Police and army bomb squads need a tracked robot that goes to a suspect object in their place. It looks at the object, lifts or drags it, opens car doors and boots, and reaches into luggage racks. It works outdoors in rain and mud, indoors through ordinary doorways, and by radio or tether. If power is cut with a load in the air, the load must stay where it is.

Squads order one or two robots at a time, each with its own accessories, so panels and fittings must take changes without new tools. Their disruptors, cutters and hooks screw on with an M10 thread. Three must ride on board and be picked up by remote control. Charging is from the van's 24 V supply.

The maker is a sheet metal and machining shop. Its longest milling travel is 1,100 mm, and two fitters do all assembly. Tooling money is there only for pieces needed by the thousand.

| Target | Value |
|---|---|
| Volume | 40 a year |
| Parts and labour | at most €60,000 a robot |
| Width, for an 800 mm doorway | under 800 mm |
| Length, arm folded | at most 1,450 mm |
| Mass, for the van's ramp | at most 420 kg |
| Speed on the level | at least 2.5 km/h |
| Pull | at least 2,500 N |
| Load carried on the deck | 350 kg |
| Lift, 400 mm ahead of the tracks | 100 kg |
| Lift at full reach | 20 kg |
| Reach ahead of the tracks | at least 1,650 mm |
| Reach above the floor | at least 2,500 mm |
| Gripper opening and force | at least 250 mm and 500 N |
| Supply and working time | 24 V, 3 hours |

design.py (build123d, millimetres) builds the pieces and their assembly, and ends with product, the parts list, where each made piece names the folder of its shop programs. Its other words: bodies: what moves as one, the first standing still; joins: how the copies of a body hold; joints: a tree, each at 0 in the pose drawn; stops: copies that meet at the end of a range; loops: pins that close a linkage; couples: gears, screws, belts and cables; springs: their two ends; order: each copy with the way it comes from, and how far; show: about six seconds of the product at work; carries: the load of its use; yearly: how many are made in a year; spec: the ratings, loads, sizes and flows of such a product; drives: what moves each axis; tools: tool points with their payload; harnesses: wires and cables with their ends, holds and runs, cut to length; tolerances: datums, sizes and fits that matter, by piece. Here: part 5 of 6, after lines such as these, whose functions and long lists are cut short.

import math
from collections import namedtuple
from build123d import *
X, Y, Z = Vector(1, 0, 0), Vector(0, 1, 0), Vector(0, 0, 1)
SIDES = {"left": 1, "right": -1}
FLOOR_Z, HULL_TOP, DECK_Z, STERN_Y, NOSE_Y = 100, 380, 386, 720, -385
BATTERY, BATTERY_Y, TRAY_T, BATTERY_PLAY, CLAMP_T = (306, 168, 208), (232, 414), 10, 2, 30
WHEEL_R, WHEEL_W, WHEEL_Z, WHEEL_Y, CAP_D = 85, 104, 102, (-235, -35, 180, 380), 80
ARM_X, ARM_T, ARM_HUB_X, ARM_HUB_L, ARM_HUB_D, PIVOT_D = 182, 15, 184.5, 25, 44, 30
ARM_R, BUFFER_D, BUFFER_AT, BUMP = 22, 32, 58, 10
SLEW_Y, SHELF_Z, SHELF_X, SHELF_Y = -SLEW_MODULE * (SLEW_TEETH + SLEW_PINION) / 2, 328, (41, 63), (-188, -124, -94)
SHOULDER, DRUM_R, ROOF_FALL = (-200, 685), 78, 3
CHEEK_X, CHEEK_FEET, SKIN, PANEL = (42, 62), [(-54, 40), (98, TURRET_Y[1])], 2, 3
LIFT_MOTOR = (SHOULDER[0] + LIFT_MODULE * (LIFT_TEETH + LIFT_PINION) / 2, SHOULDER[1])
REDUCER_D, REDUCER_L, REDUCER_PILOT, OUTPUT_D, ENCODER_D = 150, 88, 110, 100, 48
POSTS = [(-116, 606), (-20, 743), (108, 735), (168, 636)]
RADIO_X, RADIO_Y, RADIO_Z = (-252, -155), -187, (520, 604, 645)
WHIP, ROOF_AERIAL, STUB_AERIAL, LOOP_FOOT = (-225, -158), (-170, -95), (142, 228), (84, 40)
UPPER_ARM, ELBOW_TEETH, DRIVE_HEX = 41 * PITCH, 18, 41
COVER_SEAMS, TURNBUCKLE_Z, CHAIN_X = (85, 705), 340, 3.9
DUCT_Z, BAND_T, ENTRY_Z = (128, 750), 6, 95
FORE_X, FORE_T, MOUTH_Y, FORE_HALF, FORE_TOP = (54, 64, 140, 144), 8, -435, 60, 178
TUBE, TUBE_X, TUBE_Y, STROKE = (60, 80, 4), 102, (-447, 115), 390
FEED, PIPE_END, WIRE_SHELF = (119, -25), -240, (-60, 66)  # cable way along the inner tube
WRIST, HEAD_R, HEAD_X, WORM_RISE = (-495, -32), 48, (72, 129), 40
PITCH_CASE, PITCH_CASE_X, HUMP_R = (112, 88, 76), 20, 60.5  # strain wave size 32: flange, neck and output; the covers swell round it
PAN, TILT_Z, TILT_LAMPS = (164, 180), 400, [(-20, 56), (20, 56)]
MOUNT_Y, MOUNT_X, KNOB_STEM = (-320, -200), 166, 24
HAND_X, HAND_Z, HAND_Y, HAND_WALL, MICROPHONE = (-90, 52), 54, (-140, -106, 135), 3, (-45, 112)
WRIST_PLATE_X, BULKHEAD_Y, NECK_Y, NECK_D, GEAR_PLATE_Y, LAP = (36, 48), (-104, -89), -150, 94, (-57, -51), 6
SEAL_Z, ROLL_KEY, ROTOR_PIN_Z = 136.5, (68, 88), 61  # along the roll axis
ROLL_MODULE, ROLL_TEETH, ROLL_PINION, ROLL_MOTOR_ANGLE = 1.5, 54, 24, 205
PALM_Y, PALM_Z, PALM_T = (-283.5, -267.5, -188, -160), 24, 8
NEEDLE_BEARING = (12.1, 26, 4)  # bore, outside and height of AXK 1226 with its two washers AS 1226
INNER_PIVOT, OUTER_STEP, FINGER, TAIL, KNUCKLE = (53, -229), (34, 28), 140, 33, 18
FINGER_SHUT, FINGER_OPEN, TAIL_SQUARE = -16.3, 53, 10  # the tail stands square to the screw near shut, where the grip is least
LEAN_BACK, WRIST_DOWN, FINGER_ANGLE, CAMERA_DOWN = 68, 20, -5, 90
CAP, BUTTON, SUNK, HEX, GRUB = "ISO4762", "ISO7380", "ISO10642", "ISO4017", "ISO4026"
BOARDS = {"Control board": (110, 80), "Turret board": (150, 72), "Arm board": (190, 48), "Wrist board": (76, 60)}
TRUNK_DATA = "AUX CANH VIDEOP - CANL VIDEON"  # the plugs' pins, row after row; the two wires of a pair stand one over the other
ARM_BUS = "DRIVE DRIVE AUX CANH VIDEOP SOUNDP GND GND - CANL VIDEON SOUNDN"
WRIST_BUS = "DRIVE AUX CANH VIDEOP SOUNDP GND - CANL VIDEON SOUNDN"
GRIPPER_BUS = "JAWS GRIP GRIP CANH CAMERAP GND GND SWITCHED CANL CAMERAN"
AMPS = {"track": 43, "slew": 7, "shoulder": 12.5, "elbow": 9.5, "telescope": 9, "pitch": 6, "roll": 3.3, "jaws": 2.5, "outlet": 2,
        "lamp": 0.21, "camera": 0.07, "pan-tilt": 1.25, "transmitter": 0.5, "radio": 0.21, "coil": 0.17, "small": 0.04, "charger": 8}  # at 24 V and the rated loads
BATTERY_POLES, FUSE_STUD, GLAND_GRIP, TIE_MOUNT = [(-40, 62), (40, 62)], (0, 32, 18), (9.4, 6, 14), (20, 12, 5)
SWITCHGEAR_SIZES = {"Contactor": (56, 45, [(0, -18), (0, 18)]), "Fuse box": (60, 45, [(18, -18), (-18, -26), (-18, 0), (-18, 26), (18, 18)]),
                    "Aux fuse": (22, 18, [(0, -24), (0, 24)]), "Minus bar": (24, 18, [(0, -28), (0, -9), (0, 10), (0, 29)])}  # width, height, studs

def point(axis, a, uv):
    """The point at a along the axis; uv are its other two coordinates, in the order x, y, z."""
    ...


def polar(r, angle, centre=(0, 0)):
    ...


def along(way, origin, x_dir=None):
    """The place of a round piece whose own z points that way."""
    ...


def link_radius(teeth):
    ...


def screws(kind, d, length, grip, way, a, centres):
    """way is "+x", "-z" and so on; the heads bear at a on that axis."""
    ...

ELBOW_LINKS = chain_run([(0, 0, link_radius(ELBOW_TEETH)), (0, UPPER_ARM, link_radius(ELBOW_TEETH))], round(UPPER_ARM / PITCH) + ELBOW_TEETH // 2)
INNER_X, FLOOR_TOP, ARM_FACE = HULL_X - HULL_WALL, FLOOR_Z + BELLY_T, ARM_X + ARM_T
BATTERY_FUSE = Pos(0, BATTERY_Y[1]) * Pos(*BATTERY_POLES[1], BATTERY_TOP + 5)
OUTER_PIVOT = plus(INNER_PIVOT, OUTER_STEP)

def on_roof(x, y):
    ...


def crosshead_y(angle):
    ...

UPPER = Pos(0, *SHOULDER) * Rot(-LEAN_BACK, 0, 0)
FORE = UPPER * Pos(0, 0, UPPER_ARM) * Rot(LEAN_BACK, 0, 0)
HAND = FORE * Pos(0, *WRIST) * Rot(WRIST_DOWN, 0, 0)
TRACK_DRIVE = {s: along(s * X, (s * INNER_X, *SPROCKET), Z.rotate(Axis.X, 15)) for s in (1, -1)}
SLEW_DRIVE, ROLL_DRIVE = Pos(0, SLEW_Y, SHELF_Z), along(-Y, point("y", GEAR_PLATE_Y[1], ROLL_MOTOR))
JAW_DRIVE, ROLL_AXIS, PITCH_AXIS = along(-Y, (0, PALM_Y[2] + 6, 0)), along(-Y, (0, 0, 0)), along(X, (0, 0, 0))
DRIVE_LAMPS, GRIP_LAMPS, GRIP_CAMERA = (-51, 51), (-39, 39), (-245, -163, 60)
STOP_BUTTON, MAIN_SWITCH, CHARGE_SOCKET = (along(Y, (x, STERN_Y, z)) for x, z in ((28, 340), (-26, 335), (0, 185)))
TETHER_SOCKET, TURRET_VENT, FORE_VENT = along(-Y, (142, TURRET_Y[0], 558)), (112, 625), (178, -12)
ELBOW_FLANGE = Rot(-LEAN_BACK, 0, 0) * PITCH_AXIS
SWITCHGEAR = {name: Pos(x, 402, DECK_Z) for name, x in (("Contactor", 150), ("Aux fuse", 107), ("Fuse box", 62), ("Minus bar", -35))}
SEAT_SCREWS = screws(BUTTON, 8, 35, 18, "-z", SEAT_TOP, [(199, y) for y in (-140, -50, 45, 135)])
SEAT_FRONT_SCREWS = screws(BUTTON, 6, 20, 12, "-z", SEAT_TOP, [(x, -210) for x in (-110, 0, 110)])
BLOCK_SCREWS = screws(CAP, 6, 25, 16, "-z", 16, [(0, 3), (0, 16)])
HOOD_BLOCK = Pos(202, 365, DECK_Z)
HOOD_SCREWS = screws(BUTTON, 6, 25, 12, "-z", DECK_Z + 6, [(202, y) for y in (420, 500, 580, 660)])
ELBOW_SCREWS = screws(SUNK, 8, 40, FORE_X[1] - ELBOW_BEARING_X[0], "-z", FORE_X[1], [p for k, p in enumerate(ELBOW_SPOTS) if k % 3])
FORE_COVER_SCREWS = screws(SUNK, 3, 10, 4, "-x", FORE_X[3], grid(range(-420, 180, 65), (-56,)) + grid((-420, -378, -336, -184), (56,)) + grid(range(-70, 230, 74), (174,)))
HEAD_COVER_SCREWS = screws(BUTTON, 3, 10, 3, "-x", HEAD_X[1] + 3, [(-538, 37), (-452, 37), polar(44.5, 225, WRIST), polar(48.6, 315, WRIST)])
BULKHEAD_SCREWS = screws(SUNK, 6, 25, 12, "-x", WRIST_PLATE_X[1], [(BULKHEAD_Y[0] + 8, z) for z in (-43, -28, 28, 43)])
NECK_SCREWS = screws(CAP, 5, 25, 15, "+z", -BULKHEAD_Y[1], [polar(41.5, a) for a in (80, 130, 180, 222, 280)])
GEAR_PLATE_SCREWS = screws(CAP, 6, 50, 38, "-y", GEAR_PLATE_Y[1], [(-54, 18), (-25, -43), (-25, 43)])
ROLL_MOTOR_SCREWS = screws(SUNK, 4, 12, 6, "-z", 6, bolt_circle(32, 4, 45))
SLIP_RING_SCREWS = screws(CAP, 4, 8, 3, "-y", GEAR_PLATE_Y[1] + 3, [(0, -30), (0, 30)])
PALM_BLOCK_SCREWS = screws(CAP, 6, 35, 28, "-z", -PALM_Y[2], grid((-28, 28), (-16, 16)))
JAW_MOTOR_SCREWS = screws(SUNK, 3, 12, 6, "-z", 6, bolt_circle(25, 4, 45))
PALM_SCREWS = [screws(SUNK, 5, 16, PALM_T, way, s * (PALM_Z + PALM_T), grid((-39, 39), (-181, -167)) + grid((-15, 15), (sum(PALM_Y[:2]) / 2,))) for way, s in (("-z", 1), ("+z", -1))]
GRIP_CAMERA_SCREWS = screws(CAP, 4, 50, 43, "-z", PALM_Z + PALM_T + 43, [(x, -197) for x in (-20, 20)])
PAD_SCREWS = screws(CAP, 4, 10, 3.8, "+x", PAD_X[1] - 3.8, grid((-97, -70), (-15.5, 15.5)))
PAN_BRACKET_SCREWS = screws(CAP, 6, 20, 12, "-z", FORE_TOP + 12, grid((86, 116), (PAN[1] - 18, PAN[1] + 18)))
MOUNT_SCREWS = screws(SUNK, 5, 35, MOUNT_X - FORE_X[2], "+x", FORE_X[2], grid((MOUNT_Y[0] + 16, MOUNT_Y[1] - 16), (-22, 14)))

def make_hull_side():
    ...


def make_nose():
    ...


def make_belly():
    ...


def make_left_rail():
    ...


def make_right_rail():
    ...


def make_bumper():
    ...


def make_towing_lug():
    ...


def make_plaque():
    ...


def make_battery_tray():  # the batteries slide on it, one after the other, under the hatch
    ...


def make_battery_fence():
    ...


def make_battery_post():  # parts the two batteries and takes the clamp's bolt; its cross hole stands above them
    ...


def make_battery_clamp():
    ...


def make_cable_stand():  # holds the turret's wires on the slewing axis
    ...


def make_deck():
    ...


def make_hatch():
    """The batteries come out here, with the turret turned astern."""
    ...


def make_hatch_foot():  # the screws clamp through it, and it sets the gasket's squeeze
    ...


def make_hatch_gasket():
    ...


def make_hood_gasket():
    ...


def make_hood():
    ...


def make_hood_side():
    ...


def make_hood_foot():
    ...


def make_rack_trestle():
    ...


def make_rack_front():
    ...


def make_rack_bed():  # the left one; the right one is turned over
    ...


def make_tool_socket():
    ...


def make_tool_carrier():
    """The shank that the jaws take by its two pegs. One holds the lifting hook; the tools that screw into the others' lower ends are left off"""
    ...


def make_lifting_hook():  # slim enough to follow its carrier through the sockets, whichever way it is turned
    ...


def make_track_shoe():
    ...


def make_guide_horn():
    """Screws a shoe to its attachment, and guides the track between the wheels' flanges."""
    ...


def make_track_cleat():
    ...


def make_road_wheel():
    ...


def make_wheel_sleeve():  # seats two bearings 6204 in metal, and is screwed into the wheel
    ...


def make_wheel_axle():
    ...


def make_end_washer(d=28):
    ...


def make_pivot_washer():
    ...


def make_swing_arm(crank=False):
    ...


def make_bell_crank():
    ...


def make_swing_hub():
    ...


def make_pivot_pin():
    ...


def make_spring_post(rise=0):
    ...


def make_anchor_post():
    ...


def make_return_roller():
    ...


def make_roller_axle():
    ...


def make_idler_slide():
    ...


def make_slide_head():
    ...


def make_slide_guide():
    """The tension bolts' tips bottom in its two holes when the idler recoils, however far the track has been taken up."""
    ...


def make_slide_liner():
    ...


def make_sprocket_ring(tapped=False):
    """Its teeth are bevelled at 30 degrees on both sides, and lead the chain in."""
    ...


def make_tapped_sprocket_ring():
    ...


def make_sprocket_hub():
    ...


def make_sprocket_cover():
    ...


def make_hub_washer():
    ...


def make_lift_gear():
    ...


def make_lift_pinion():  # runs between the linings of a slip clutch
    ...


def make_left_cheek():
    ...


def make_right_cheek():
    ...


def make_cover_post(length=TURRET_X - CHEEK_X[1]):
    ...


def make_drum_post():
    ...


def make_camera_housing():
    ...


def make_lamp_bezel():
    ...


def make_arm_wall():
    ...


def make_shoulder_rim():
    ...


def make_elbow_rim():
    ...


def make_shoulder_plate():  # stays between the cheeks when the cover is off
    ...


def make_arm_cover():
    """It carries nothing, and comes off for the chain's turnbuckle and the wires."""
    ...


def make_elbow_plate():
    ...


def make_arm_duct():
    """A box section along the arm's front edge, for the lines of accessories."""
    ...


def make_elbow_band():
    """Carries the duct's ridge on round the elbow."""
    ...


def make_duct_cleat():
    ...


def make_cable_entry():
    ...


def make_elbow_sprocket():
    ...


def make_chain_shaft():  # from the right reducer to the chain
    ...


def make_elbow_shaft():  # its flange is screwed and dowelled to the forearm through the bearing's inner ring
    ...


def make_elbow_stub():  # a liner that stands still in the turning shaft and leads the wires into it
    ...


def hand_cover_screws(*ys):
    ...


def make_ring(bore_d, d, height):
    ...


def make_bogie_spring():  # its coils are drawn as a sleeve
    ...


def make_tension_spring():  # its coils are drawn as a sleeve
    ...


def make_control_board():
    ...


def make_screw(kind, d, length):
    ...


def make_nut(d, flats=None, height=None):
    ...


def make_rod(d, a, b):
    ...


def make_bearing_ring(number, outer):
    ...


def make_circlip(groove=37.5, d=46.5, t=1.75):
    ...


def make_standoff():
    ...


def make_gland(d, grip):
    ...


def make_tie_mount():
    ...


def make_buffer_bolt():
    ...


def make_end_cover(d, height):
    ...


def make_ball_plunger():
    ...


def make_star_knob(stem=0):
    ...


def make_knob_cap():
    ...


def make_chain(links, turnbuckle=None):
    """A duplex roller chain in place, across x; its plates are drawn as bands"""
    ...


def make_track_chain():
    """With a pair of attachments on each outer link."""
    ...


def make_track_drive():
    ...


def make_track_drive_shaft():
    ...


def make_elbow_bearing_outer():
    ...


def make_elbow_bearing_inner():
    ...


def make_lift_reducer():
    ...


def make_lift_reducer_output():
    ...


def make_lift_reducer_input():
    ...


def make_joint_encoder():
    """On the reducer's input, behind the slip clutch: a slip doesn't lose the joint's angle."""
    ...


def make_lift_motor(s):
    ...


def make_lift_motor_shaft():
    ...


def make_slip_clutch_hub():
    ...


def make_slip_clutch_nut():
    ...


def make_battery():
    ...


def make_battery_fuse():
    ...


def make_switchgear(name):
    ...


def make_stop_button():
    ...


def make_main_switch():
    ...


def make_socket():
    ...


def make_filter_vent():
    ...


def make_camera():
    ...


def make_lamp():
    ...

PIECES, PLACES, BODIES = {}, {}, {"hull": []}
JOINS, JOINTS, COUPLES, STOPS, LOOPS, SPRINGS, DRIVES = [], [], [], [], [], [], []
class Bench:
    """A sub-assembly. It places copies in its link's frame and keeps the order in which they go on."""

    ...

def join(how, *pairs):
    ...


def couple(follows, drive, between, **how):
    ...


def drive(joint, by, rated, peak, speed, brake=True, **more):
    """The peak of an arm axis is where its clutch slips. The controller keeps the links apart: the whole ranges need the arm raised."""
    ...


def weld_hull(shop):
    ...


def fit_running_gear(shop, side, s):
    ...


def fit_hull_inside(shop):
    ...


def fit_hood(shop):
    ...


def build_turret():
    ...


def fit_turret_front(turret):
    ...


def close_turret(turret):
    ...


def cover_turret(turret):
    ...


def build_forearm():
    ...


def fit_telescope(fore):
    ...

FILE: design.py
def build_wrist():
    bench = Bench("wrist", HAND)
    neck = bench.fit("Roll neck", Y, ROLL_AXIS)
    front = bench.bearing(61910, -Y * 30, ROLL_AXIS * Pos(0, 0, -NECK_Y - 12), "gripper", "wrist")
    spindle = bench.fit("Roll spindle", -Y * 110, ROLL_AXIS, body="gripper")  # a sleeve backs the inner ring, through the open rear seat
    rear = bench.bearing(61910, Y * 70, ROLL_AXIS * Pos(0, 0, 2 - BULKHEAD_Y[0]), "gripper", "wrist")  # pressed on both rings at once
    for inner, outer in (front, rear):
        join("press", (outer, neck), (inner, spindle))
    bench.fit("Neck seal", "opened", ROLL_AXIS * Pos(0, 0, SEAL_Z))
    bench.fit("Roll key", X * 20, ROLL_AXIS, body="gripper")
    bench.dowels(3, 14, [ROLL_AXIS * along(-X, (-10.8, 0, ROTOR_PIN_Z))], body="gripper", press=spindle)
    bench.fit("Wrist bulkhead", Y * 60)
    bench.screw(NECK_SCREWS.at(ROLL_AXIS))
    gear_place = ROLL_AXIS * Pos(0, 0, 60)
    wheel = bench.fit("Roll gear", Y * 60, gear_place, body="gripper")
    bench.fit("Roll circlip", Y * 20, ROLL_AXIS * Pos(0, 0, 64), body="gripper", snap=spindle)
    plate = bench.aside()
    plate.fit("Gear plate")
    mesh = ROLL_DRIVE * Rot(0, 0, ROLL_MOTOR_ANGLE * (1 + ROLL_TEETH / ROLL_PINION) + 180 / ROLL_PINION + 240)
    by = plate.unit(Y * 50, ("Roll motor", ROLL_DRIVE), ("Roll motor shaft", mesh, "roll pinion"))
    plate.screw(ROLL_MOTOR_SCREWS.at(ROLL_DRIVE))
    pinion = plate.fit("Roll pinion", -Y * 40, mesh * Pos(0, 0, 8), body="roll pinion")
    plate.screw(screws(GRUB, 5, 6, 0, "-y", 12, [(0, 27.5)]).at(mesh), body="roll pinion")
    bench.fit("Gear spacer", Y * 50, *GEAR_PLATE_SCREWS.places(6))
    bench.take(plate, "roll drive", Y * 60)
    bench.screw(GEAR_PLATE_SCREWS)
    bench.unit(Y * 30, ("Slip ring",), ("Slip ring rotor", Location(), "gripper"))
    bench.screw(SLIP_RING_SCREWS)
    bench.joint("wrist roll", "wrist", (0, NECK_Y + 20, 0), -Y, "gripper", after={"elbow": -LEAN_BACK})
    bench.joint("roll pinion", "wrist", ROLL_DRIVE.position, -Y)
    couple("roll pinion", "wrist roll", [pinion, wheel], ratio=-ROLL_TEETH / ROLL_PINION)
    drive("wrist roll", by, 50, 65, 60)
    return bench


def fit_gripper(hand):
    bench = hand.aside("gripper")
    bench.fit("Palm block")
    by = bench.unit(Y * 130, ("Jaw motor", JAW_DRIVE), ("Jaw screw", JAW_DRIVE, "jaw screw"))
    bench.screw(JAW_MOTOR_SCREWS.at(JAW_DRIVE))
    hand.take(bench, "jaw drive", -Y * 90)
    bench = hand.aside("gripper")
    bench.steps = hand.steps
    bench.screw(PALM_BLOCK_SCREWS.at(ROLL_AXIS))
    seat, height = along(-Y, (0, PALM_Y[2], 0)), NEEDLE_BEARING[2]  # opening and prying push the screw back, against this bearing
    bench.unit(-Y * 100, ("Needle bearing housing washer", seat), ("Needle bearing shaft washer", seat * Pos(0, 0, height - 1), "jaw screw"))
    bench.fit("Jaw collar", -Y * 100, seat * Pos(0, 0, height), body="jaw screw", glue=by[1])
    here = crosshead_y(FINGER_ANGLE)
    crosshead = bench.fit("Crosshead", -Y * 90, Pos(0, here), body="jaws")
    seat = along(-Y, (0, PALM_Y[1], 0))  # the grip pulls the screw forward, against this bearing
    bench.unit(-Y * 30, ("Thrust bearing shaft washer", seat, "jaw screw"), ("Thrust bearing housing washer", seat * Pos(0, 0, 2.5)))
    nose = bench.fit("Palm nose", -Y * 30)
    lower = bench.fit("Palm plate", -Z * 20, Rot(0, 180, 0))
    bench.screw(PALM_SCREWS[1])
    pins = []
    for side, s in SIDES.items():
        finger = bench.aside(f"{side} jaw", Rot(0, 90 - 90 * s, 0))
        tips = [polar(FINGER, FINGER_ANGLE - 90, p) for p in (INNER_PIVOT, OUTER_PIVOT)]
        jaw = finger.fit("Jaw", Z, Pos(*tips[0]))
        finger.fit("Jaw pad", -X * 20, Pos(*tips[0]))
        finger.screw(PAD_SCREWS.at(Pos(*tips[0])))
        for name, pivot in (("inner link", INNER_PIVOT), ("outer link", OUTER_PIVOT)):
            finger.fit(name.capitalize(), Y * 60, Pos(*pivot) * Rot(0, 0, FINGER_ANGLE), body=f"{side} {name}")
            finger.joint(f"{side} {name}", "gripper", (*pivot, 0), Z)
            pins.append(Pos(s * pivot[0], pivot[1], -30))
        finger.fit("Jaw pin", s * Z * 50, *(Pos(*tip) * Rot(0, 90 - 90 * s, 0) for tip in tips), press=jaw)
        finger.joint(f"{side} jaw", f"{side} inner link", (*tips[0], 0), Z)
        LOOPS.append({"between": [f"{side} jaw", f"{side} outer link"], "at": finger.at(*tips[1], 0), "axis": finger.way(Z)})
        LOOPS.append({"between": ["jaws", f"{side} inner link"], "type": "slot", "along": finger.way(X), "axis": finger.way(Z),
                      "at": finger.at(*polar(TAIL, 180 - TAIL_SQUARE + FINGER_ANGLE, INNER_PIVOT), 0)})
        bench.take(finger, f"{side} finger", Z * 60)
    upper = bench.fit("Palm plate", Z * 20)
    bench.screw(PALM_SCREWS[0])
    bench.fit("Palm pin", Z * 70, *pins, press=[upper, lower])
    camera = bench.aside()
    housing = camera.fit("Grip camera housing")
    camera.fit("Camera", -Y * 50, along(-Y, (0, GRIP_CAMERA[0] + 36, GRIP_CAMERA[2])), glue=housing)
    camera.fit("Lamp", -Y * 50, *(along(-Y, (x, GRIP_CAMERA[0] + 36, GRIP_CAMERA[2])) for x in GRIP_LAMPS), glue=housing)
    bench.take(camera, "gripper camera", Z * 30)
    bench.screw(GRIP_CAMERA_SCREWS)
    travel = [here - crosshead_y(FINGER_SHUT), here - crosshead_y(FINGER_OPEN)]
    bench.joint("jaws", "gripper", (0, here, 0), -Y, kind="slide", range=travel)
    bench.joint("jaw screw", "gripper", JAW_DRIVE.position, Y)
    couple("jaw screw", "jaws", [by[1], crosshead], ratio=180)
    STOPS.extend([{"joint": "jaws", "at": travel[0], "between": ["Jaw pad-1", "Jaw pad-2"]}, {"joint": "jaws", "at": travel[1], "between": [crosshead, nose]}])
    drive("jaws", by, 5600, 6500, 3.5, brake=False)  # 615 N or more and 30 mm/s between the jaws; the screw locks itself


def close_forearm(fore):
    bench = fore.aside()
    cover = bench.fit("Forearm cover")
    bench.fit("Cover rib", X * 20, weld=cover)
    bench.fit("Mount spacer", X * 20, *MOUNT_SCREWS.places(4))
    bench.fit("Accessory mount", X * 20)
    bench.screw(MOUNT_SCREWS)
    for y in (MOUNT_Y[0] + 16, MOUNT_Y[1] - 16):
        seat = Pos(MOUNT_X + 7.5, y, 42)
        bench.unit(Z * 30, ("Tall knob", seat), ("Tall knob cap", seat * Pos(0, 0, KNOB_STEM)))
    bench.fit("Vent", X * 20, along(X, (FORE_X[3], *FORE_VENT)))
    fore.take(bench, "forearm cover", X * 40)
    fore.screw(FORE_COVER_SCREWS)
    cover = fore.fit("Head cover", X * 20, body="telescope")
    fore.screw(HEAD_COVER_SCREWS, body="telescope")
    fore.fit("Head cap", X * 20, along(X, (HEAD_X[1] + 3, *WRIST)), body="telescope", glue=cover)


def fit_overview_camera(fore):
    fore.fit("Pan bracket", Z * 30)
    fore.screw(PAN_BRACKET_SCREWS)
    head = Pos(*PAN, TILT_Z) * Rot(CAMERA_DOWN, 0, 0)
    glasses = [("Tilt lamp glass", head * along(-Y, point("y", -60, p)), "camera tilt") for p in TILT_LAMPS] + [("Tilt lens", head * along(-Y, (0, -55, 0)), "camera tilt")]
    base, yoke, tilt, *_ = fore.unit(Z * 70, ("Pan base", Pos(*PAN)), ("Pan yoke", Pos(*PAN), "camera pan"), ("Tilt head", head, "camera tilt"), *glasses)
    for way in (X, Y):
        fore.knob(along(way, Vector(*PAN, FORE_TOP + 32) + way * 15))
    fore.joint("camera pan", "forearm", (*PAN, 285), Z, range=[-170, 170])
    fore.joint("camera tilt", "camera pan", head.position, X, range=[-90 - CAMERA_DOWN, 90 - CAMERA_DOWN])
    drive("camera pan", [base, yoke], 2, 4, 45, brake=False)
    drive("camera tilt", [yoke, tilt], 2, 4, 45, brake=False)


def build_robot():
    shop = Bench("hull")
    turret, fore, hand = Bench("turret"), Bench("forearm", FORE), Bench("wrist", HAND)
    turret.steps = fore.steps = hand.steps = shop.steps
    weld_hull(shop)
    for side, s in SIDES.items():
        fit_running_gear(shop, side, s)
    fit_hull_inside(shop)
    hood = fit_hood(shop)
    shop.take(build_turret(), "turret", Z * 300)
    shop.screw(SEAT_SCREWS, SEAT_SCREWS.side(-1), SEAT_FRONT_SCREWS)
    close_turret(turret)
    fit_turret_front(turret)
    fore.take(build_forearm(), "forearm housing", X * 60)
    fore.screw(ELBOW_SCREWS.at(ELBOW_FLANGE))
    fit_telescope(fore)
    hand.take(build_wrist(), "roll gearing", -X * 60)
    hand.screw(BULKHEAD_SCREWS)
    hand.fit("Wrist nose", [-Y * 162, Z * 150])
    fit_gripper(hand)
    hand.board("wrist", then=[-X * 22, Z * 90])
    bench = hand.aside()
    tail = bench.fit("Wrist tail")
    bench.fit("Microphone", Z * 20, Pos(*MICROPHONE, HAND_Z), glue=tail)
    hand.take(bench, "wrist tail", [Y * 124.5, Z * 120])
    upper_screws, lower_screws = hand_cover_screws(-78, -35, 35, 108)
    hand.screw(upper_screws)
    hand.screw(lower_screws, then=[-Z * 56, X * 200])
    fit_overview_camera(fore)
    close_forearm(fore)
    cover_turret(turret)
    shop.take(hood, "hood", [Z * 100, Y * 400])
    shop.screw(HOOD_SCREWS, HOOD_SCREWS.side(-1))
    for s in (1, -1):
        place = Pos(s * HOOD_BLOCK.position.X, HOOD_BLOCK.position.Y, DECK_Z)
        shop.fit("Accessory block", Z * 30, place)
        shop.screw(BLOCK_SCREWS._replace(length=35, grip=22).at(place))
    shop.knob(HOOD_BLOCK * along(-Y, (0, -10, 18)))
    return shop.steps


ORDER = build_robot()


# MAIN   24 V from two batteries in series, through a 150 A fuse on the plus pole and the master switch; 142 A with every drive at its rating.
# DRIVE  MAIN behind the contactor. Fuse box: 60 A to each track drive (43 A), 50 A to the turret (45 A, on three wires), 10 A to the slewing drive (7 A).
#        Blade fuses in holders on the boards: shoulder and elbow 15 A, arm 25 A (on two wires), telescope 10 A, pitch 7.5 A, wrist (roll and jaws) 7.5 A.
#        The three accessory outlets (2 A, one at a time) hang on DRIVE behind an arming relay; each has a relay and a resettable fuse of its own.
# SUPPLY MAIN behind a 10 A fuse beside the contactor: the charging socket (8 A) and the control board.
# AUX    SUPPLY behind a 5 A blade fuse on the control board (4 A). Radio, transmitter, tether, stop loop, cameras and lamps lie behind resettable fuses,
#        so that a crushed lamp or lead doesn't stop the robot.
# CAN, video and sound are balanced, each on a twisted pair; the pairs are drawn as single wires in the bundles
# CAN is terminated at its two ends, the control board and the wrist board.
# The control board carries a two-axis tilt sensor for the guard against tipping; like the boards' other components it is not drawn.
# Each motor has its amplifier, encoder and brake output in its case, and takes DRIVE, GND and CAN by the harness of its name; the pitch motor by the wrist bus.
# Each joint's absolute encoder lies behind its slip clutch: in the gear motor (slew, telescope, roll), or on the reducer with a lead of its own (shoulder, elbow, pitch).
# The contactor's coil lies in series with the stop button and the control board's watchdog switch: either cuts DRIVE, shuts the brakes and kills the outlets.
HARNESSES = []
HIGH_CURRENT = {"amps": 13}  # Mini-Fit Plus HCS contacts
CONTROL, TURRET_BOARD, FORE_BOARD, WRIST_BOARD = (f"{name}-1" for name in BOARDS)
IN_HULL, IN_ARM, IN_FORE, IN_HAND = (Bench("hull", frame) for frame in (Location(), UPPER, FORE, HAND))
COLOURS = {"GND": "black", "AUX": "orange", "CANH": "yellow", "CANL": "green", "VIDEOP": "white", "VIDEON": "grey", "CAMERAP": "white", "CAMERAN": "grey",
           "SOUNDP": "brown", "SOUNDN": "violet", "SWITCHED": "blue", "STOP": "violet", "COIL": "blue"}
WRIST_AMPS = AMPS["roll"] + AMPS["jaws"]
ARM_AMPS = WRIST_AMPS + AMPS["pitch"] + AMPS["telescope"] + AMPS["outlet"]
TURRET_AMPS = ARM_AMPS + AMPS["shoulder"] + AMPS["elbow"]
VIEW_AMPS = AMPS["camera"] + 2 * AMPS["lamp"]
WRIST_AUX = VIEW_AMPS + 3 * AMPS["small"]
ARM_AUX = WRIST_AUX + AMPS["pan-tilt"] + 2 * AMPS["small"]
TURRET_AUX = ARM_AUX + VIEW_AMPS + AMPS["transmitter"] + AMPS["radio"] + 2 * AMPS["small"]
ALL_AUX = TURRET_AUX + VIEW_AMPS + AMPS["coil"] + AMPS["small"]
ALL_DRIVES = TURRET_AMPS + AMPS["slew"] + 2 * AMPS["track"]


def end(on, at, out, link=IN_HULL, by="lead", row=None, **more):
    return {"on": on, "by": by, "at": link.at(at), "out": link.way(out), **({"row": link.way(row)} if row else {}), **more}


def rear_end(name, copy, z, by="lead"):
    """The wires that leave a round unit backward, along its axis."""
    return end(f"{name}-{copy}", (0, 0, z), -Z, Bench("hull", PLACES[name][copy - 1]), by)


def pole(copy, k, out):
    return end(f"Battery-{copy}", (*BATTERY_POLES[k], BATTERY[2] + 5), out, Bench("hull", PLACES["Battery"][copy - 1]), "ring M8", Z)


def terminal(name, k, out, lift=0):
    _, height, studs = SWITCHGEAR_SIZES[name]
    return end(f"{name}-1", (*studs[k], height + lift), out, Bench("hull", SWITCHGEAR[name]), "ring M6", Z)


def switch_terminal(x, out):
    return end("Main switch-1", (MAIN_SWITCH * Pos(x, 0, -45)).position, out, by="ring M8", row=-Y)


def plug(board, number, **more):
    return {"board": board, "ref": f"J{number}", "keyed": "label", **more}


def hold(at, way, link=IN_HULL, **by):
    return {"at": link.at(at), "along": link.way(way), **by}


def gland(name, copy):
    return hold((0, 0, 14), Z, Bench("hull", PLACES[name][copy - 1]), by=f"{name}-{copy}")


def tie(copy, bundle):
    return hold((0, 0, TIE_MOUNT[2] + bundle / 2), X, Bench("hull", PLACES["Tie mount"][copy - 1]), tie=f"Tie mount-{copy}")


def cores(a, b, nets, sizes, pins=None, to_pins=None):
    """PTFE wires from pins of end a to pins of end b, which count from 1 unless they are listed. sizes: gauge and amps by net; the others are signals."""
    nets, wires = nets.split(), []
    count = range(1, len(nets) + 1)
    for net, p, q in zip(nets, pins or count, to_pins or count):
        name = net.split(">")[-1]
        awg, amps = sizes.get(name, (26, 0.05))
        if net != "-":
            wires.append([net, f"{a}.{p}", f"{b}.{q}", f"AWG{awg} PTFE {COLOURS.get(name, 'red')}", round(amps, 2)])
    return wires


def feed(nets, awg, amps):
    return dict.fromkeys(nets.split(), (awg, amps))


def covered(cover, *via):
    return {"via": list(via), "cover": cover}


def harness(name, after, ends, runs, wires, holds=None, **more):
    HARNESSES.append({"name": name, "after": after, "ends": ends, "holds": holds or {}, "runs": runs, "wires": wires, **more})


def power_lead(name, net, a, b, *way, size=35, amps=ALL_DRIVES + ALL_AUX):
    harness(name, "Minus bar-1", {"a": a, "b": b}, [["a", *way, "b"]], [[net, "a.1", "b.1", f"{size} mm2 silicone {COLOURS.get(net, 'red')}", round(amps, 1)]])


def unit_lead(name, after, a, b, supply, signals, awg, amps, *way):
    harness(name, after, {"a": a, "b": b}, [covered("twisted", "a", *way, "b")], cores("a", "b", f"{supply} {signals}", feed(supply, awg, amps)))


def camera_leads(name, after, copy, sources, ways):
    """The pigtails of a camera and of its two lamps."""
    units = [("camera", rear_end("Camera", copy, 0), "VIEW GND", "CAMERAP CAMERAN")] + [(f"lamp {k}", rear_end("Lamp", 2 * copy - 2 + k, 0), "VIEW SWITCHED", "") for k in (1, 2)]
    for (unit, lead, supply, signals), source, way in zip(units, sources, ways):
        unit_lead(f"{name} {unit}", after, {**source, "fitted_in_place": True}, lead, supply, signals, 24, AMPS[unit.split()[0]], *way)


def wire_hull():
    laid = "Minus bar-1"
    left, right = (Bench("hull", TRACK_DRIVE[s]) for s in (1, -1))

    def track(copy, y):
        return end(f"Track drive-{copy}", (295, y, -57), -Z, (left, right)[copy - 1], "ring M6", X)

    fused_pole, one_track = end("Battery fuse-1", FUSE_STUD, Y, Bench("hull", BATTERY_FUSE), "ring M8", Z), {"size": 16, "amps": AMPS["track"]}
    power_lead("Battery link", "LINK", pole(1, 1, Y), pole(2, 0, -Y), 200, (38, 350, 340), (-30, 425, 340))
    power_lead("Battery plus", "BATTERY", fused_pole, switch_terminal(13, -Z), 255, (42, 560, 335), (25, 610, 275), (-5, 655, 270))
    power_lead("Battery minus", "GND", pole(1, 0, Y), terminal("Minus bar", 3, Y), 310, (-70, 380, 342), (-82, 460, 350), (-62, 500, 385))
    power_lead("Master lead", "MAIN", switch_terminal(-13, Z), terminal("Contactor", 1, Y), 375, (-35, 640, 385), (10, 530, 400), (70, 490, 420), (135, 472, 434))
    power_lead("Fuse link", "DRIVE", terminal("Contactor", 0, -X), terminal("Fuse box", 0, X), 48, amps=ALL_DRIVES)
    power_lead("Left track plus", "LEFT", terminal("Fuse box", 3, Y), track(1, 22), 140, (46, 490, 448), (70, 528, 457), **one_track)
    power_lead("Right track plus", "RIGHT", terminal("Fuse box", 2, -X), track(2, -22), 220, (0, 420, 445), (-25, 490, 460), (-65, 528, 458), **one_track)
    power_lead("Left track minus", "GND", terminal("Minus bar", 1, X), track(1, -22), 285, (16, 420, 412), (20, 520, 440), (55, 570, 468), **one_track)
    power_lead("Right track minus", "GND", terminal("Minus bar", 2, X), track(2, 22), 260, (0, 440, 412), (-15, 520, 435), (-55, 570, 468), **one_track)
    power_lead("Aux link", "MAIN", terminal("Contactor", 1, -X, 4), terminal("Aux fuse", 0, Y), 68, (112, 414, 428), size=2.5, amps=AMPS["charger"])
    harness("Board feed", laid, {"board": plug(CONTROL, 1), "fuse": terminal("Fuse box", 4, Y), "minus": terminal("Minus bar", 2, -X, 3), "main": terminal("Aux fuse", 1, Y.rotate(Axis.Z, 25))},
            [["board", 85, (-75, 430, 455), "fork"], ["fork", 160, (50, 452, 468), (78, 456, 445), "fuse"], ["board", 85, (-84, 420, 442), (-68, 412, 420), "minus"], ["fork", 200, (60, 462, 470), (90, 464, 430), "main"]],
            cores("board", "fuse", "DRIVE", feed("DRIVE", 14, AMPS["slew"])) + cores("board", "minus", "GND", feed("GND", 14, AMPS["slew"] + ALL_AUX - TURRET_AUX), [2])
            + cores("board", "main", "SUPPLY", feed("SUPPLY", 14, ALL_AUX), [3]), {"fork": hold((-35, 435, 470), X)})
    charge = feed("SUPPLY GND", 14, AMPS["charger"])
    harness("Charging lead", laid, {"socket": rear_end("Socket", 1, -14, "solder"), "fuse": terminal("Aux fuse", 1, Y.rotate(Axis.Z, -25), 1.5), "minus": terminal("Minus bar", 3, X, 4)},
            [covered("twisted", "socket", 290, (-5, 630, 200), (0, 545, 290), "fork"), ["fork", 175, (40, 478, 395), (110, 458, 400), "fuse"], ["fork", 115, (-8, 480, 395), (-12, 445, 398), "minus"]],
            cores("socket", "fuse", "SUPPLY", charge) + cores("socket", "minus", "GND", charge, [2]), {"fork": hold((0, 510, 355), Z - Y)})
    unit_lead("Contactor coil", laid, plug(CONTROL, 7), end("Contactor-1", (150, 364, 405), -Y), "STOP COIL", "", 22, AMPS["coil"], 290, (-90, 358, 425), (30, 350, 410), (130, 350, 405))
    harness("Track control", laid, {"board": plug(CONTROL, 4), "left": end("Track drive-1", (295, 0, -25), X, left), "right": end("Track drive-2", (295, 0, -25), X, right)},
            [covered("twisted", "board", 105, "fork"), covered("twisted", "fork", 345, (0, 520, 520), (125, 540, 505), "left"), covered("twisted", "fork", 105, (-142, 530, 500), "right")],
            cores("board", "left", "CANH CANL", {}) + cores("board", "right", "CANH CANL", {}, (3, 4)), {"fork": hold((-140, 480, 490), Y)})
    astern = [(-140, 410, 455), (-90, 490, 430), (-45, 530, 370), (-25, 610, 265)]
    camera_leads("Rear", laid, 1, [plug(CONTROL, k) for k in (5, 8, 9)], [[540, *astern, (0, 690, 250)], [535, *astern, (-45, 695, 250)], [555, *astern, (42, 690, 250)]])
    unit_lead("Stop button", laid, plug(CONTROL, 6), rear_end("Stop button", 1, -40, "screw"), "LOOP STOP", "", 22, AMPS["coil"], 430, (-115, 410, 462), (-60, 490, 435), (-15, 540, 372), (15, 620, 350))
    harness("Slew motor", "@turret", {"board": plug(CONTROL, 3, **HIGH_CURRENT), "motor": end("Slew motor-1", (0, SLEW_Y + 39.5, 140), Y)},
            [covered("twisted", "board", 190, (-140, 460, 440), (-150, 485, 395), "rear", 290, "front", 400, (-120, 20, 250), (-30, -50, 145), "motor")],
            cores("board", "motor", "DRIVE GND CANH CANL", feed("DRIVE GND", 16, AMPS["slew"])), {"rear": tie(1, 4), "front": tie(2, 4)})
    threaded = {"fitted_in_place": True, "after": TURRET_BOARD}  # the three wires of a pole share one tube lug of 10 mm2
    harness("Turret trunk", laid, {"plus": terminal("Fuse box", 1, -X), "minus": terminal("Minus bar", 0, -X), "data": plug(CONTROL, 2),
                                   "top power": plug(TURRET_BOARD, 1, **threaded), "top data": plug(TURRET_BOARD, 2, **threaded)},
            [["plus", 255, (-10, 378, 440), (-75, 395, 465), (-108, 455, 455), "low fork"], ["minus", 185, (-78, 378, 415), (-100, 410, 445), (-108, 460, 440), "low fork"], ["data", 80, (-120, 455, 435), "low fork"],
             covered("braid", "low fork", 115, (-130, 470, 368), "rear", 290, "front", 395, (-130, 70, 280), (-60, 10, 135), (-15, 1, 128), "stand"), ["stand", 330, "gland"],
             covered("braid", "gland", 150, (5, 20, 505), (45, 62, 512), "top fork"), ["top fork", 68, (110, 52, 520), "top power"], ["top fork", 68, (112, 66, 508), "top data"]],
            cores("plus", "top power", "DRIVE " * 3, feed("DRIVE", 12, TURRET_AMPS / 3), (1, 1, 1)) + cores("minus", "top power", "GND " * 3, feed("GND", 12, (TURRET_AMPS + TURRET_AUX) / 3), (1, 1, 1), (4, 5, 6))
            + cores("data", "top data", TRUNK_DATA, feed("AUX", 18, TURRET_AUX)),
            {"low fork": hold((-115, 482, 410), Z), "rear": tie(3, 9.6), "front": tie(4, 9.6), "stand": hold((0, 0, FLOOR_TOP + 55), Z, tie="Cable stand-1"),
             "gland": gland("Cable gland M20", 1), "top fork": hold((85, 62, 518), X)})


def wire_turret():
    laid, can, picture = "@turret front", "CANH CANL", "VIDEOP VIDEON SOUNDP SOUNDN"
    ways = {"shoulder": [205, (150, 115, 540), (110, 148, 615)], "elbow": [375, (105, 100, 552), (52, 110, 564), (-52, 115, 564), (-100, 148, 610)]}
    for k, (name, s) in enumerate((("shoulder", 1), ("elbow", -1))):
        motor, rail = f"{name.title()} motor", name.upper()
        harness(motor, laid, {"a": plug(TURRET_BOARD, 3 + k), "b": end(f"{motor}-1", (s * 102, 118, 645), Y)}, [covered("twisted", "a", *ways[name], "b")],
                cores("a", "b", f"{rail} {rail} CANH GND GND CANL", feed(f"{rail} GND", 18, AMPS[name] / 2)))
        face, slant = CHEEK_X[1] + REDUCER_L, Vector(0, *polar(1, -45))
        ends = {"encoder": end(f"Joint encoder-{k + 1}", point("x", s * (face + 2), polar(ENCODER_D / 2, -45, SHOULDER)), slant),
                "motor": end(f"{motor}-1", (s * 118, LIFT_MOTOR[0] - 6, LIFT_MOTOR[1] - 59), -Z, by="JST GH 6", row=X)}
        harness(f"{name.title()} encoder", f"{motor}-1", ends, [covered("sleeve", "encoder", 46, "dab", 105, (s * 146, -130, 618), (s * 134, -112, 604), (s * 120, -96, 606), "motor")],
                cores("encoder", "motor", "+5V GND CLOCKP CLOCKN DATAP DATAN", {}), {"dab": hold(point("x", s * (face + 1.7), polar(70, -45, SHOULDER)), slant, by="glue", on=f"Lift reducer-{k + 1}")})
    camera_leads("Front", laid, 2, [plug(TURRET_BOARD, k) for k in (6, 10, 11)],
                 [[210, (112, -15, 525), (20, -34, 545)], [255, (110, -22, 520), (30, -26, 538), (-35, -34, 546)], [170, (120, -24, 530), (62, -40, 547)]])
    unit_lead("Radio", laid, plug(TURRET_BOARD, 7, fitted_in_place=True), end("Radio-1", (WHIP[0], WHIP[1] - 8, RADIO_Z[2] - 65), -Z), "RADIO GND", can, 22, AMPS["radio"],
              525, (100, 0, 515), (52, -30, 520), (-70, -32, 522), (-165, -75, 555), (-176, -130, 560), (-195, -164, 542), (-222, -166, 555))
    unit_lead("Transmitter", laid, plug(TURRET_BOARD, 8), end("Transmitter-1", (112, 230, 540), -X), "SENDER GND", picture, 22, AMPS["transmitter"],
              235, (150, 85, 510), (100, 150, 520), (94, 180, 520), (90, 215, 530))
    unit_lead("Tether", laid, plug(TURRET_BOARD, 9), rear_end("Tether socket", 1, -10), "TETHER GND", f"{can} {picture}", 24, AMPS["small"], 305, (150, -60, 550), (165, -15, 510))
    aerial = Bench("turret", on_roof(*ROOF_AERIAL))
    harness("Roof aerial", laid, {"a": end("Roof aerial-1", (0, 8, -7), Y, aerial), "b": end("Radio-1", (WHIP[0], WHIP[1] + 8, RADIO_Z[2] - 65), -Z, by="SMA", fitted_in_place=True)},
            [["a", 70, "high", 345, (-178, 0, 715), (-178, -15, 670), (-178, -50, 590), (-178, -128, 566), (-198, -150, 545), (-220, -150, 548), "b"]], [],
            {"high": hold((-178, POSTS[1][0], POSTS[1][1] - 6), Y, by="tape", on="Cover post-6")},
            cables=[{"kind": "coax RG178", "d": 1.8, "from": "a", "to": "b"}])

def wire_arm():
    arm, fore, hand, can = IN_ARM.at, IN_FORE.at, IN_HAND.at, "CANH CANL"
    laid, threaded = WRIST_BOARD, {"fitted_in_place": True, "after": "@forearm housing"}
    harness("Arm bus", "Elbow chain-1", {"turret": plug(TURRET_BOARD, 5, **threaded, **HIGH_CURRENT), "forearm": plug(FORE_BOARD, 1, **threaded, **HIGH_CURRENT)},
            [covered("braid", "turret", 330, (160, 40, 660), (125, 40, 708), (90, 40, 722), "roof"),
             covered("conduit 10", "roof", 650, (84, 20, 825), (80, -40, 830), (130, -85, 780), (175, -130, 775), (130, -165, 795), "entry"),
             covered("braid", "entry", 195, arm(-5, -93, ENTRY_Z), arm(-23, -74, ENTRY_Z), arm(-24, -52, 120), "low", 455, "high"),
             ["high", 375, arm(-26, -35, 675), arm(-27, 0, 705), arm(-27, 0, 750), arm(-10, 0, UPPER_ARM), arm(42, 0, UPPER_ARM), fore(59, 0, 25), fore(59, 0, 55), fore(72, -5, 72), fore(80, -35, 73), "shelf"],
             ["shelf", 190, fore(88, -85, 85), fore(108, -55, 125), fore(120, -5, 152), "forearm"]],
            cores("turret", "forearm", ARM_BUS.replace("DRIVE", "ARM>DRIVE").replace("AUX", "ARMAUX>AUX"), feed("DRIVE", 16, ARM_AMPS / 2) | feed("GND", 16, (ARM_AMPS + ARM_AUX) / 2) | feed("AUX", 20, ARM_AUX)),
            {"roof": gland("Conduit gland", 2), "entry": gland("Conduit gland", 1), "low": tie(5, 6.4), "high": tie(6, 6.4), "shelf": tie(7, 5.8)})
    unit_lead("Slide motor", laid, plug(FORE_BOARD, 3, **HIGH_CURRENT), rear_end("Slide motor", 1, -125), "SLIDE GND", can, 16, AMPS["telescope"], 155, fore(112, 62, 148), fore(105, 10, 128), fore(96, -2, 100))
    harness("Wrist bus", laid, {"forearm": plug(FORE_BOARD, 2, fitted_in_place=True), "servo": plug(FORE_BOARD, 4, fitted_in_place=True), "wrist": plug(WRIST_BOARD, 1, fitted_in_place=True),
                                "motor": end("Pitch motor-1", (115, TUBE_Y[0] + 130, -2), Y, IN_FORE)},
            [["forearm", 65, fore(116, 36, 158), "fork"], ["servo", 85, fore(120, 52, 160), "fork"],
             covered("braid", "fork", 165, fore(130, -60, 130), fore(128, -90, 92), "shelf", 420, fore(128, 140, 72), fore(125, 205, 25), "slider", 393, "tube"), ["tube", 85, "motor"],
             ["tube", 520, fore(FEED[0], TUBE_Y[0], FEED[1]), fore(125, -468, -28), fore(131, -488, -31), fore(114, *WRIST), fore(22, *WRIST), hand(0, 25, -12), hand(-20, 90, -18), "wrist"]],
            cores("forearm", "wrist", WRIST_BUS.replace("DRIVE", "WRIST>DRIVE").replace("AUX", "WRISTAUX>AUX"), feed("DRIVE", 18, WRIST_AMPS) | feed("GND", 18, WRIST_AMPS + WRIST_AUX) | feed("AUX", 22, WRIST_AUX))
            + cores("servo", "motor", f"PITCH GND {can}", feed("PITCH GND", 18, AMPS["pitch"])),
            {"fork": hold((131, 5, 152), Y, IN_FORE), "shelf": tie(8, 5.9), "slider": gland("Cable gland M12", 2), "tube": hold(point("y", PIPE_END - 2, FEED), Y, IN_FORE, by="glue", on="Wire pipe-1", after="Wire pipe-1")})
    sockets = {f"socket {k}": rear_end("Socket", k + 1, -14, "solder") for k in (1, 2, 3)}
    harness("Accessory sockets", laid, {"board": plug(FORE_BOARD, 6), **sockets}, [["board", 55, fore(104, -60, 140), "fork"], ["fork", 55, "socket 1"], ["fork", 50, "socket 2"], ["fork", 70, "socket 3"]],
            [wire for k, name in enumerate(sockets, 1) for wire in cores("board", name, f"OUTLET{k} GND", feed(f"OUTLET{k} GND", 20, AMPS["outlet"]), (k, k + 3))], {"fork": hold((106, -62, 110), Y, IN_FORE)})
    unit_lead("Ready lamp", laid, plug(FORE_BOARD, 7, fitted_in_place=True), rear_end("Ready lamp", 1, -14), "VIEW GND", "", 24, 0.02, 55, fore(98, -66, 130))
    harness("Overview camera", "Pan base-1", {"board": plug(FORE_BOARD, 5, fitted_in_place=True), "head": end("Pan base-1", (PAN[0] - 21, PAN[1], 248), -X, IN_FORE)},
            [["board", 190, fore(104, 110, 150), fore(90, 185, 138), "gland", 115, fore(100, 200, 245), "head"]], [], {"gland": gland("Cable gland M12", 1)},
            cables=[{"kind": "6x0.34 cable", "d": GLAND_GRIP[1], "from": "board", "to": "head",
                     "cores": [[net, str(k), str(k), COLOURS.get(net, "red"), AMPS["pan-tilt"] if k < 3 else 0.05] for k, net in enumerate(f"VIEW GND {can} CAMERAP CAMERAN".split(), 1)]}])
    unit_lead("Roll motor", laid, plug(WRIST_BOARD, 2), rear_end("Roll motor", 1, -130), "DRIVE GND", can, 18, AMPS["roll"], 95, hand(-35, 114, -5))
    unit_lead("Microphone", laid, plug(WRIST_BOARD, 4, fitted_in_place=True), rear_end("Microphone", 1, -4), "MIKE GND", "SOUNDP SOUNDN", 24, 0.01, 195, hand(0, 108, 22), hand(-20, 65, 20), hand(-60, 65, 25), hand(-55, 105, 25))
    unit_lead("Pitch encoder", laid, plug(WRIST_BOARD, 5), end("Pitch reducer-1", (PITCH_CASE_X, 25, -32), -X, IN_HAND), "AUX GND", can, 24, 0.02, 75, hand(-2, 50, -28))
    ways = feed("JAWS GND", 22, AMPS["jaws"]) | feed("GRIP SWITCHED", 24, VIEW_AMPS)
    harness("Slip ring", laid, {"a": plug(WRIST_BOARD, 3), "b": end("Slip ring-1", (0, GEAR_PLATE_Y[1] + 40, 6), Y, IN_HAND)},
            [covered("twisted", "a", 100, hand(-8, 55, 16), hand(-4, 20, 10), "b")], cores("a", "b", GRIPPER_BUS, ways))

    # The whole gripper hangs on one plug, which lies in its camera's housing
    def past_motor(x):
        return [hand(x, -100, 18.2), hand(x, -160, 18.2), hand(x, -171, 26)]

    def inline(out, **more):
        return {"by": "Micro-Fit 2x5", "at": hand(0, -183, 46), "out": IN_HAND.way(out), "row": IN_HAND.way(Z), "body": "gripper", "fitted_in_place": True, "after": "Palm plate-2", **more}

    harness("Slip ring rotor", "@jaw drive", {"a": end("Slip ring rotor-1", (0, -66, 8), -Y, IN_HAND), "b": inline(-X, mates="Gripper.plug")},
            [["a", 180, hand(-2, -84, 16), *past_motor(-3), hand(-14, -172, 40), hand(-30, -176, 46), "b"]], cores("a", "b", GRIPPER_BUS, ways))
    lamps = {f"lamp {k}": rear_end("Lamp", 4 + k, 0, "solder") for k in (1, 2)}
    harness("Gripper", "Palm plate-2", {"plug": inline(X, mates="Slip ring rotor.b"), "motor": end("Jaw motor-1", (0, -88, -8), Y, IN_HAND), "camera": rear_end("Camera", 3, 0, "solder"), **lamps},
            [["plug", 50, hand(32, -181, 52), "fork"], ["plug", 184, hand(30, -176, 44), hand(14, -172, 40), *past_motor(3)[::-1], hand(8, -80, 8), "motor"],
             ["fork", 50, hand(4, -186, 62), "camera"], ["fork", 85, hand(-30, -182, 63), "lamp 1"], ["fork", 65, hand(12, -180, 62), hand(34, -186, 62), "lamp 2"]],
            cores("plug", "motor", f"JAWS GND {can}", ways, (1, 6, 4, 9)) + cores("plug", "camera", "GRIP GND CAMERAP CAMERAN", feed("GRIP GND", 24, AMPS["camera"]), (2, 7, 5, 10))
            + [wire for name in lamps for wire in cores("plug", name, "GRIP SWITCHED", feed("GRIP SWITCHED", 24, AMPS["lamp"]), (3, 8))], {"fork": hold((20, -175, 64), X, IN_HAND)})


wire_hull()
wire_turret()
wire_arm()


def copies(name, piece):
    return [place * piece for place in PLACES[name]]


if __name__ == "__main__":
    assembly = Compound(children=[
        *copies("Belly", make_belly()),  # Belly
        *copies("Nose", make_nose()),  # Nose
        *copies("Battery tray", make_battery_tray()),  # Battery tray
        *copies("Battery fence", make_battery_fence()),  # Battery fence
        *copies("Cable stand", make_cable_stand()),  # Cable stand
        *copies("Hull side", make_hull_side()),  # Hull side
        *copies("Left rail", make_left_rail()),  # Left rail
        *copies("Right rail", make_right_rail()),  # Right rail
        *copies("Bumper", make_bumper()),  # Bumper
        *copies("Towing lug", make_towing_lug()),  # Towing lug
        *copies("Plaque", make_plaque()),  # Plaque
        *copies("Track drive", make_track_drive()),  # Track drive
        *copies("Track drive shaft", make_track_drive_shaft()),  # Track drive shaft
        *copies("Cap screw M8x25", make_screw(CAP, 8, 25)),  # Cap screw M8x25
        *copies("Pivot pin", make_pivot_pin()),  # Pivot pin
        *copies("Roller axle", make_roller_axle()),  # Roller axle
        *copies("Nut M16", make_nut(16)),  # Nut M16
        *copies("Anchor post", make_anchor_post()),  # Anchor post
        *copies("Rubber buffer", make_ring(11.7, BUFFER_D, 16)),  # Rubber buffer
        *copies("Buffer bolt", make_buffer_bolt()),  # Buffer bolt
        *copies("Idler slide", make_idler_slide()),  # Idler slide
        *copies("Slide head", make_slide_head()),  # Slide head
        *copies("Wheel axle", make_wheel_axle()),  # Wheel axle
        *copies("Hex bolt M10x140", make_screw(HEX, 10, 140)),  # Hex bolt M10x140
        *copies("Nut M10", make_nut(10)),  # Nut M10
        *copies("Washer M10", make_ring(10.5, 20, 2)),  # Washer M10
        *copies("Tension spring", make_tension_spring()),  # Tension spring
        *copies("Slide guide", make_slide_guide()),  # Slide guide
        *copies("Cap screw M8x10", make_screw(CAP, 8, 10)),  # Cap screw M8x10
        *copies("Slide liner", make_slide_liner()),  # Slide liner
        *copies("Cap screw M6x25", make_screw(CAP, 6, 25)),  # Cap screw M6x25
        *copies("Swing arm", make_swing_arm()),  # Swing arm
        *copies("Swing hub", make_swing_hub()),  # Swing hub
        *copies("Pivot bush", make_ring(PIVOT_D, PIVOT_D + 4.06, ARM_HUB_L)),  # Pivot bush
        *copies("Pivot washer", make_pivot_washer()),  # Pivot washer
        *copies("Hex bolt M8x16", make_screw(HEX, 8, 16)),  # Hex bolt M8x16
        *copies("Bell crank", make_bell_crank()),  # Bell crank
        *copies("Spring post", make_spring_post()),  # Spring post
        *copies("Bogie spring", make_bogie_spring()),  # Bogie spring
        *copies("Return roller", make_return_roller()),  # Return roller
        *copies("End washer", make_end_washer()),  # End washer
        *copies("Roller cap", make_end_cover(40, 7)),  # Roller cap
        *copies("Road wheel", make_road_wheel()),  # Road wheel
        *copies("Wheel sleeve", make_wheel_sleeve()),  # Wheel sleeve
        *copies("Countersunk screw M5x20", make_screw(SUNK, 5, 20)),  # Countersunk screw M5x20
        *copies("Bearing 6204 inner ring", make_bearing_ring(6204, outer=False)),  # Bearing 6204 inner ring
        *copies("Bearing 6204 outer ring", make_bearing_ring(6204, outer=True)),  # Bearing 6204 outer ring
        *copies("Wheel cap", make_end_cover(CAP_D, 8)),  # Wheel cap
        *copies("Sprocket hub", make_sprocket_hub()),  # Sprocket hub
        *copies("Tapped sprocket ring", make_tapped_sprocket_ring()),  # Tapped sprocket ring
        *copies("Sprocket ring", make_sprocket_ring()),  # Sprocket ring
        *copies("Hub washer", make_hub_washer()),  # Hub washer
        *copies("Cap screw M10x25", make_screw(CAP, 10, 25)),  # Cap screw M10x25
        *copies("Sprocket cover", make_sprocket_cover()),  # Sprocket cover
        *copies("Cap screw M10x50", make_screw(CAP, 10, 50)),  # Cap screw M10x50
        *copies("Button screw M5x16", make_screw(BUTTON, 5, 16)),  # Button screw M5x16
        *copies("Track chain", make_track_chain()),  # Track chain
        *copies("Track shoe", make_track_shoe()),  # Track shoe
        *copies("Track cleat", make_track_cleat()),  # Track cleat
        *copies("Guide horn", make_guide_horn()),  # Guide horn
        *copies("Stop button", make_stop_button()),  # Stop button
        *copies("Panel nut M22", make_nut(22, 27, 4)),  # Panel nut M22
        *copies("Main switch", make_main_switch()),  # Main switch
        *copies("Socket", make_socket()),  # Socket
        *copies("Camera housing", make_camera_housing()),  # Camera housing
        *copies("Camera", make_camera()),  # Camera
        *copies("Lamp", make_lamp()),  # Lamp
        *copies("Lamp bezel", make_lamp_bezel()),  # Lamp bezel
        *copies("Button screw M3x10", make_screw(BUTTON, 3, 10)),  # Button screw M3x10
        *copies("Cap screw M4x20", make_screw(CAP, 4, 20)),  # Cap screw M4x20
        *copies("Battery", make_battery()),  # Battery
        *copies("Battery post", make_battery_post()),  # Battery post
        *copies("Battery clamp", make_battery_clamp()),  # Battery clamp
        *copies("Hex bolt M8x12", make_screw(HEX, 8, 12)),  # Hex bolt M8x12
        *copies("Battery fuse", make_battery_fuse()),  # Battery fuse
        *copies("Tie mount", make_tie_mount()),  # Tie mount
        *copies("Deck", make_deck()),  # Deck
        *copies("Countersunk screw M6x16", make_screw(SUNK, 6, 16)),  # Countersunk screw M6x16
        *copies("Standoff", make_standoff()),  # Standoff
        *copies("Control board", make_control_board()),  # Control board
        *copies("Button screw M3x6", make_screw(BUTTON, 3, 6)),  # Button screw M3x6
        *copies("Contactor", make_switchgear("Contactor")),  # Contactor
        *copies("Cap screw M4x10", make_screw(CAP, 4, 10)),  # Cap screw M4x10
        *copies("Aux fuse", make_switchgear("Aux fuse")),  # Aux fuse
        *copies("Fuse box", make_switchgear("Fuse box")),  # Fuse box
        *copies("Minus bar", make_switchgear("Minus bar")),  # Minus bar
        *copies("Nut M8", make_nut(8)),  # Nut M8
        *copies("Hood", make_hood()),  # Hood
        *copies("Hood side", make_hood_side()),  # Hood side
        *copies("Hood foot", make_hood_foot()),  # Hood foot
        *copies("Rack bed", make_rack_bed()),  # Rack bed
        *copies("Rack trestle", make_rack_trestle()),  # Rack trestle
        *copies("Rack front", make_rack_front()),  # Rack front
        *copies("Tool socket", make_tool_socket()),  # Tool socket
        *copies("Cap screw M5x16", make_screw(CAP, 5, 16)),  # Cap screw M5x16
        *copies("Cap screw M6x10", make_screw(CAP, 6, 10)),  # Cap screw M6x10
        *copies("Star knob", make_star_knob()),  # Star knob
        *copies("Knob cap", make_knob_cap()),  # Knob cap
        *copies("Tool carrier", make_tool_carrier()),  # Tool carrier
        *copies("Lifting hook", make_lifting_hook()),  # Lifting hook
        *copies("Dowel 12x50", make_rod(12, 0, 50)),  # Dowel 12x50
        *copies("Ball plunger", make_ball_plunger()),  # Ball plunger
        *copies("Filter vent", make_filter_vent()),  # Filter vent
        *copies("Vent nut", make_nut(48, 56, 6)),  # Vent nut
        *copies("Hatch gasket", make_hatch_gasket()),  # Hatch gasket
        *copies("Hood gasket", make_hood_gasket()),  # Hood gasket
        *copies("Hatch", make_hatch()),  # Hatch
        *copies("Hatch foot", make_hatch_foot()),  # Hatch foot
        *copies("Countersunk screw M4x20", make_screw(SUNK, 4, 20)),  # Countersunk screw M4x20
        *copies("Left cheek", make_left_cheek()),  # Left cheek
        *copies("Lift reducer", make_lift_reducer()),  # Lift reducer
        *copies("Lift reducer output", make_lift_reducer_output()),  # Lift reducer output
        *copies("Lift reducer input", make_lift_reducer_input()),  # Lift reducer input
        *copies("Dowel 8x24", make_rod(8, 0, 24)),  # Dowel 8x24
        *copies("Button screw M6x35", make_screw(BUTTON, 6, 35)),  # Button screw M6x35
        *copies("Joint encoder", make_joint_encoder()),  # Joint encoder
        *copies("Joint encoder rotor", make_ring(26.04, 34, 5)),  # Joint encoder rotor
        *copies("Shoulder motor", make_lift_motor(1)),  # Shoulder motor
        *copies("Shoulder motor shaft", make_lift_motor_shaft()),  # Shoulder motor shaft
        *copies("Slip clutch hub", make_slip_clutch_hub()),  # Slip clutch hub
        *copies("Set screw M5x16", make_screw(GRUB, 5, 16)),  # Set screw M5x16
        *copies("Lift pinion", make_lift_pinion()),  # Lift pinion
        *copies("Slip clutch nut", make_slip_clutch_nut()),  # Slip clutch nut
        *copies("Lift gear", make_lift_gear()),  # Lift gear
        *copies("Cover post", make_cover_post()),  # Cover post
        *copies("Drum post", make_drum_post()),  # Drum post
        *copies("Arm wall", make_arm_wall()),  # Arm wall
        *copies("Shoulder rim", make_shoulder_rim()),  # Shoulder rim
        *copies("Elbow rim", make_elbow_rim()),  # Elbow rim
        *copies("Arm duct", make_arm_duct()),  # Arm duct
        *copies("Elbow band", make_elbow_band()),  # Elbow band
        *copies("Duct cleat", make_duct_cleat()),  # Duct cleat
        *copies("Button screw M4x8", make_screw(BUTTON, 4, 8)),  # Button screw M4x8
        *copies("Shaft bush", make_ring(25, 28.06, 12)),  # Shaft bush
        *copies("Elbow bearing outer", make_elbow_bearing_outer()),  # Elbow bearing outer
        *copies("Elbow bearing inner", make_elbow_bearing_inner()),  # Elbow bearing inner
        *copies("Cap screw M6x20", make_screw(CAP, 6, 20)),  # Cap screw M6x20
        *copies("Elbow shaft", make_elbow_shaft()),  # Elbow shaft
        *copies("Dowel 10x35", make_rod(10, 0, 35)),  # Dowel 10x35
        *copies("Elbow sprocket", make_elbow_sprocket()),  # Elbow sprocket
        *copies("Circlip", make_circlip()),  # Circlip
        *copies("Countersunk screw M10x30", make_screw(SUNK, 10, 30)),  # Countersunk screw M10x30
        *copies("Chain shaft", make_chain_shaft()),  # Chain shaft
        *copies("Elbow chain", make_chain(ELBOW_LINKS, (link_radius(ELBOW_TEETH), TURNBUCKLE_Z))),  # Elbow chain
        *copies("Shoulder plate", make_shoulder_plate()),  # Shoulder plate
        *copies("Cover bush", make_ring(50.1, 55.08, 5)),  # Cover bush
        *copies("Elbow plate", make_elbow_plate()),  # Elbow plate
        *copies("Elbow stub", make_elbow_stub()),  # Elbow stub
        *copies("Countersunk screw M5x12", make_screw(SUNK, 5, 12)),  # Countersunk screw M5x12
        *copies("Arm cover", make_arm_cover()),  # Arm cover
        *copies("Countersunk screw M3x12", make_screw(SUNK, 3, 12)),  # Countersunk screw M3x12
        *copies("Cable entry", make_cable_entry()),  # Cable entry
        *copies("Cap screw M4x25", make_screw(CAP, 4, 25)),  # Cap screw M4x25
        *copies("Conduit gland", make_gland(16, GLAND_GRIP[2])),  # Conduit gland
        *copies("Right cheek", make_right_cheek()),  # Right cheek
        *copies("Elbow motor", make_lift_motor(-1)),  # Elbow motor
        *copies("Elbow motor shaft", make_lift_motor_shaft()),  # Elbow motor shaft
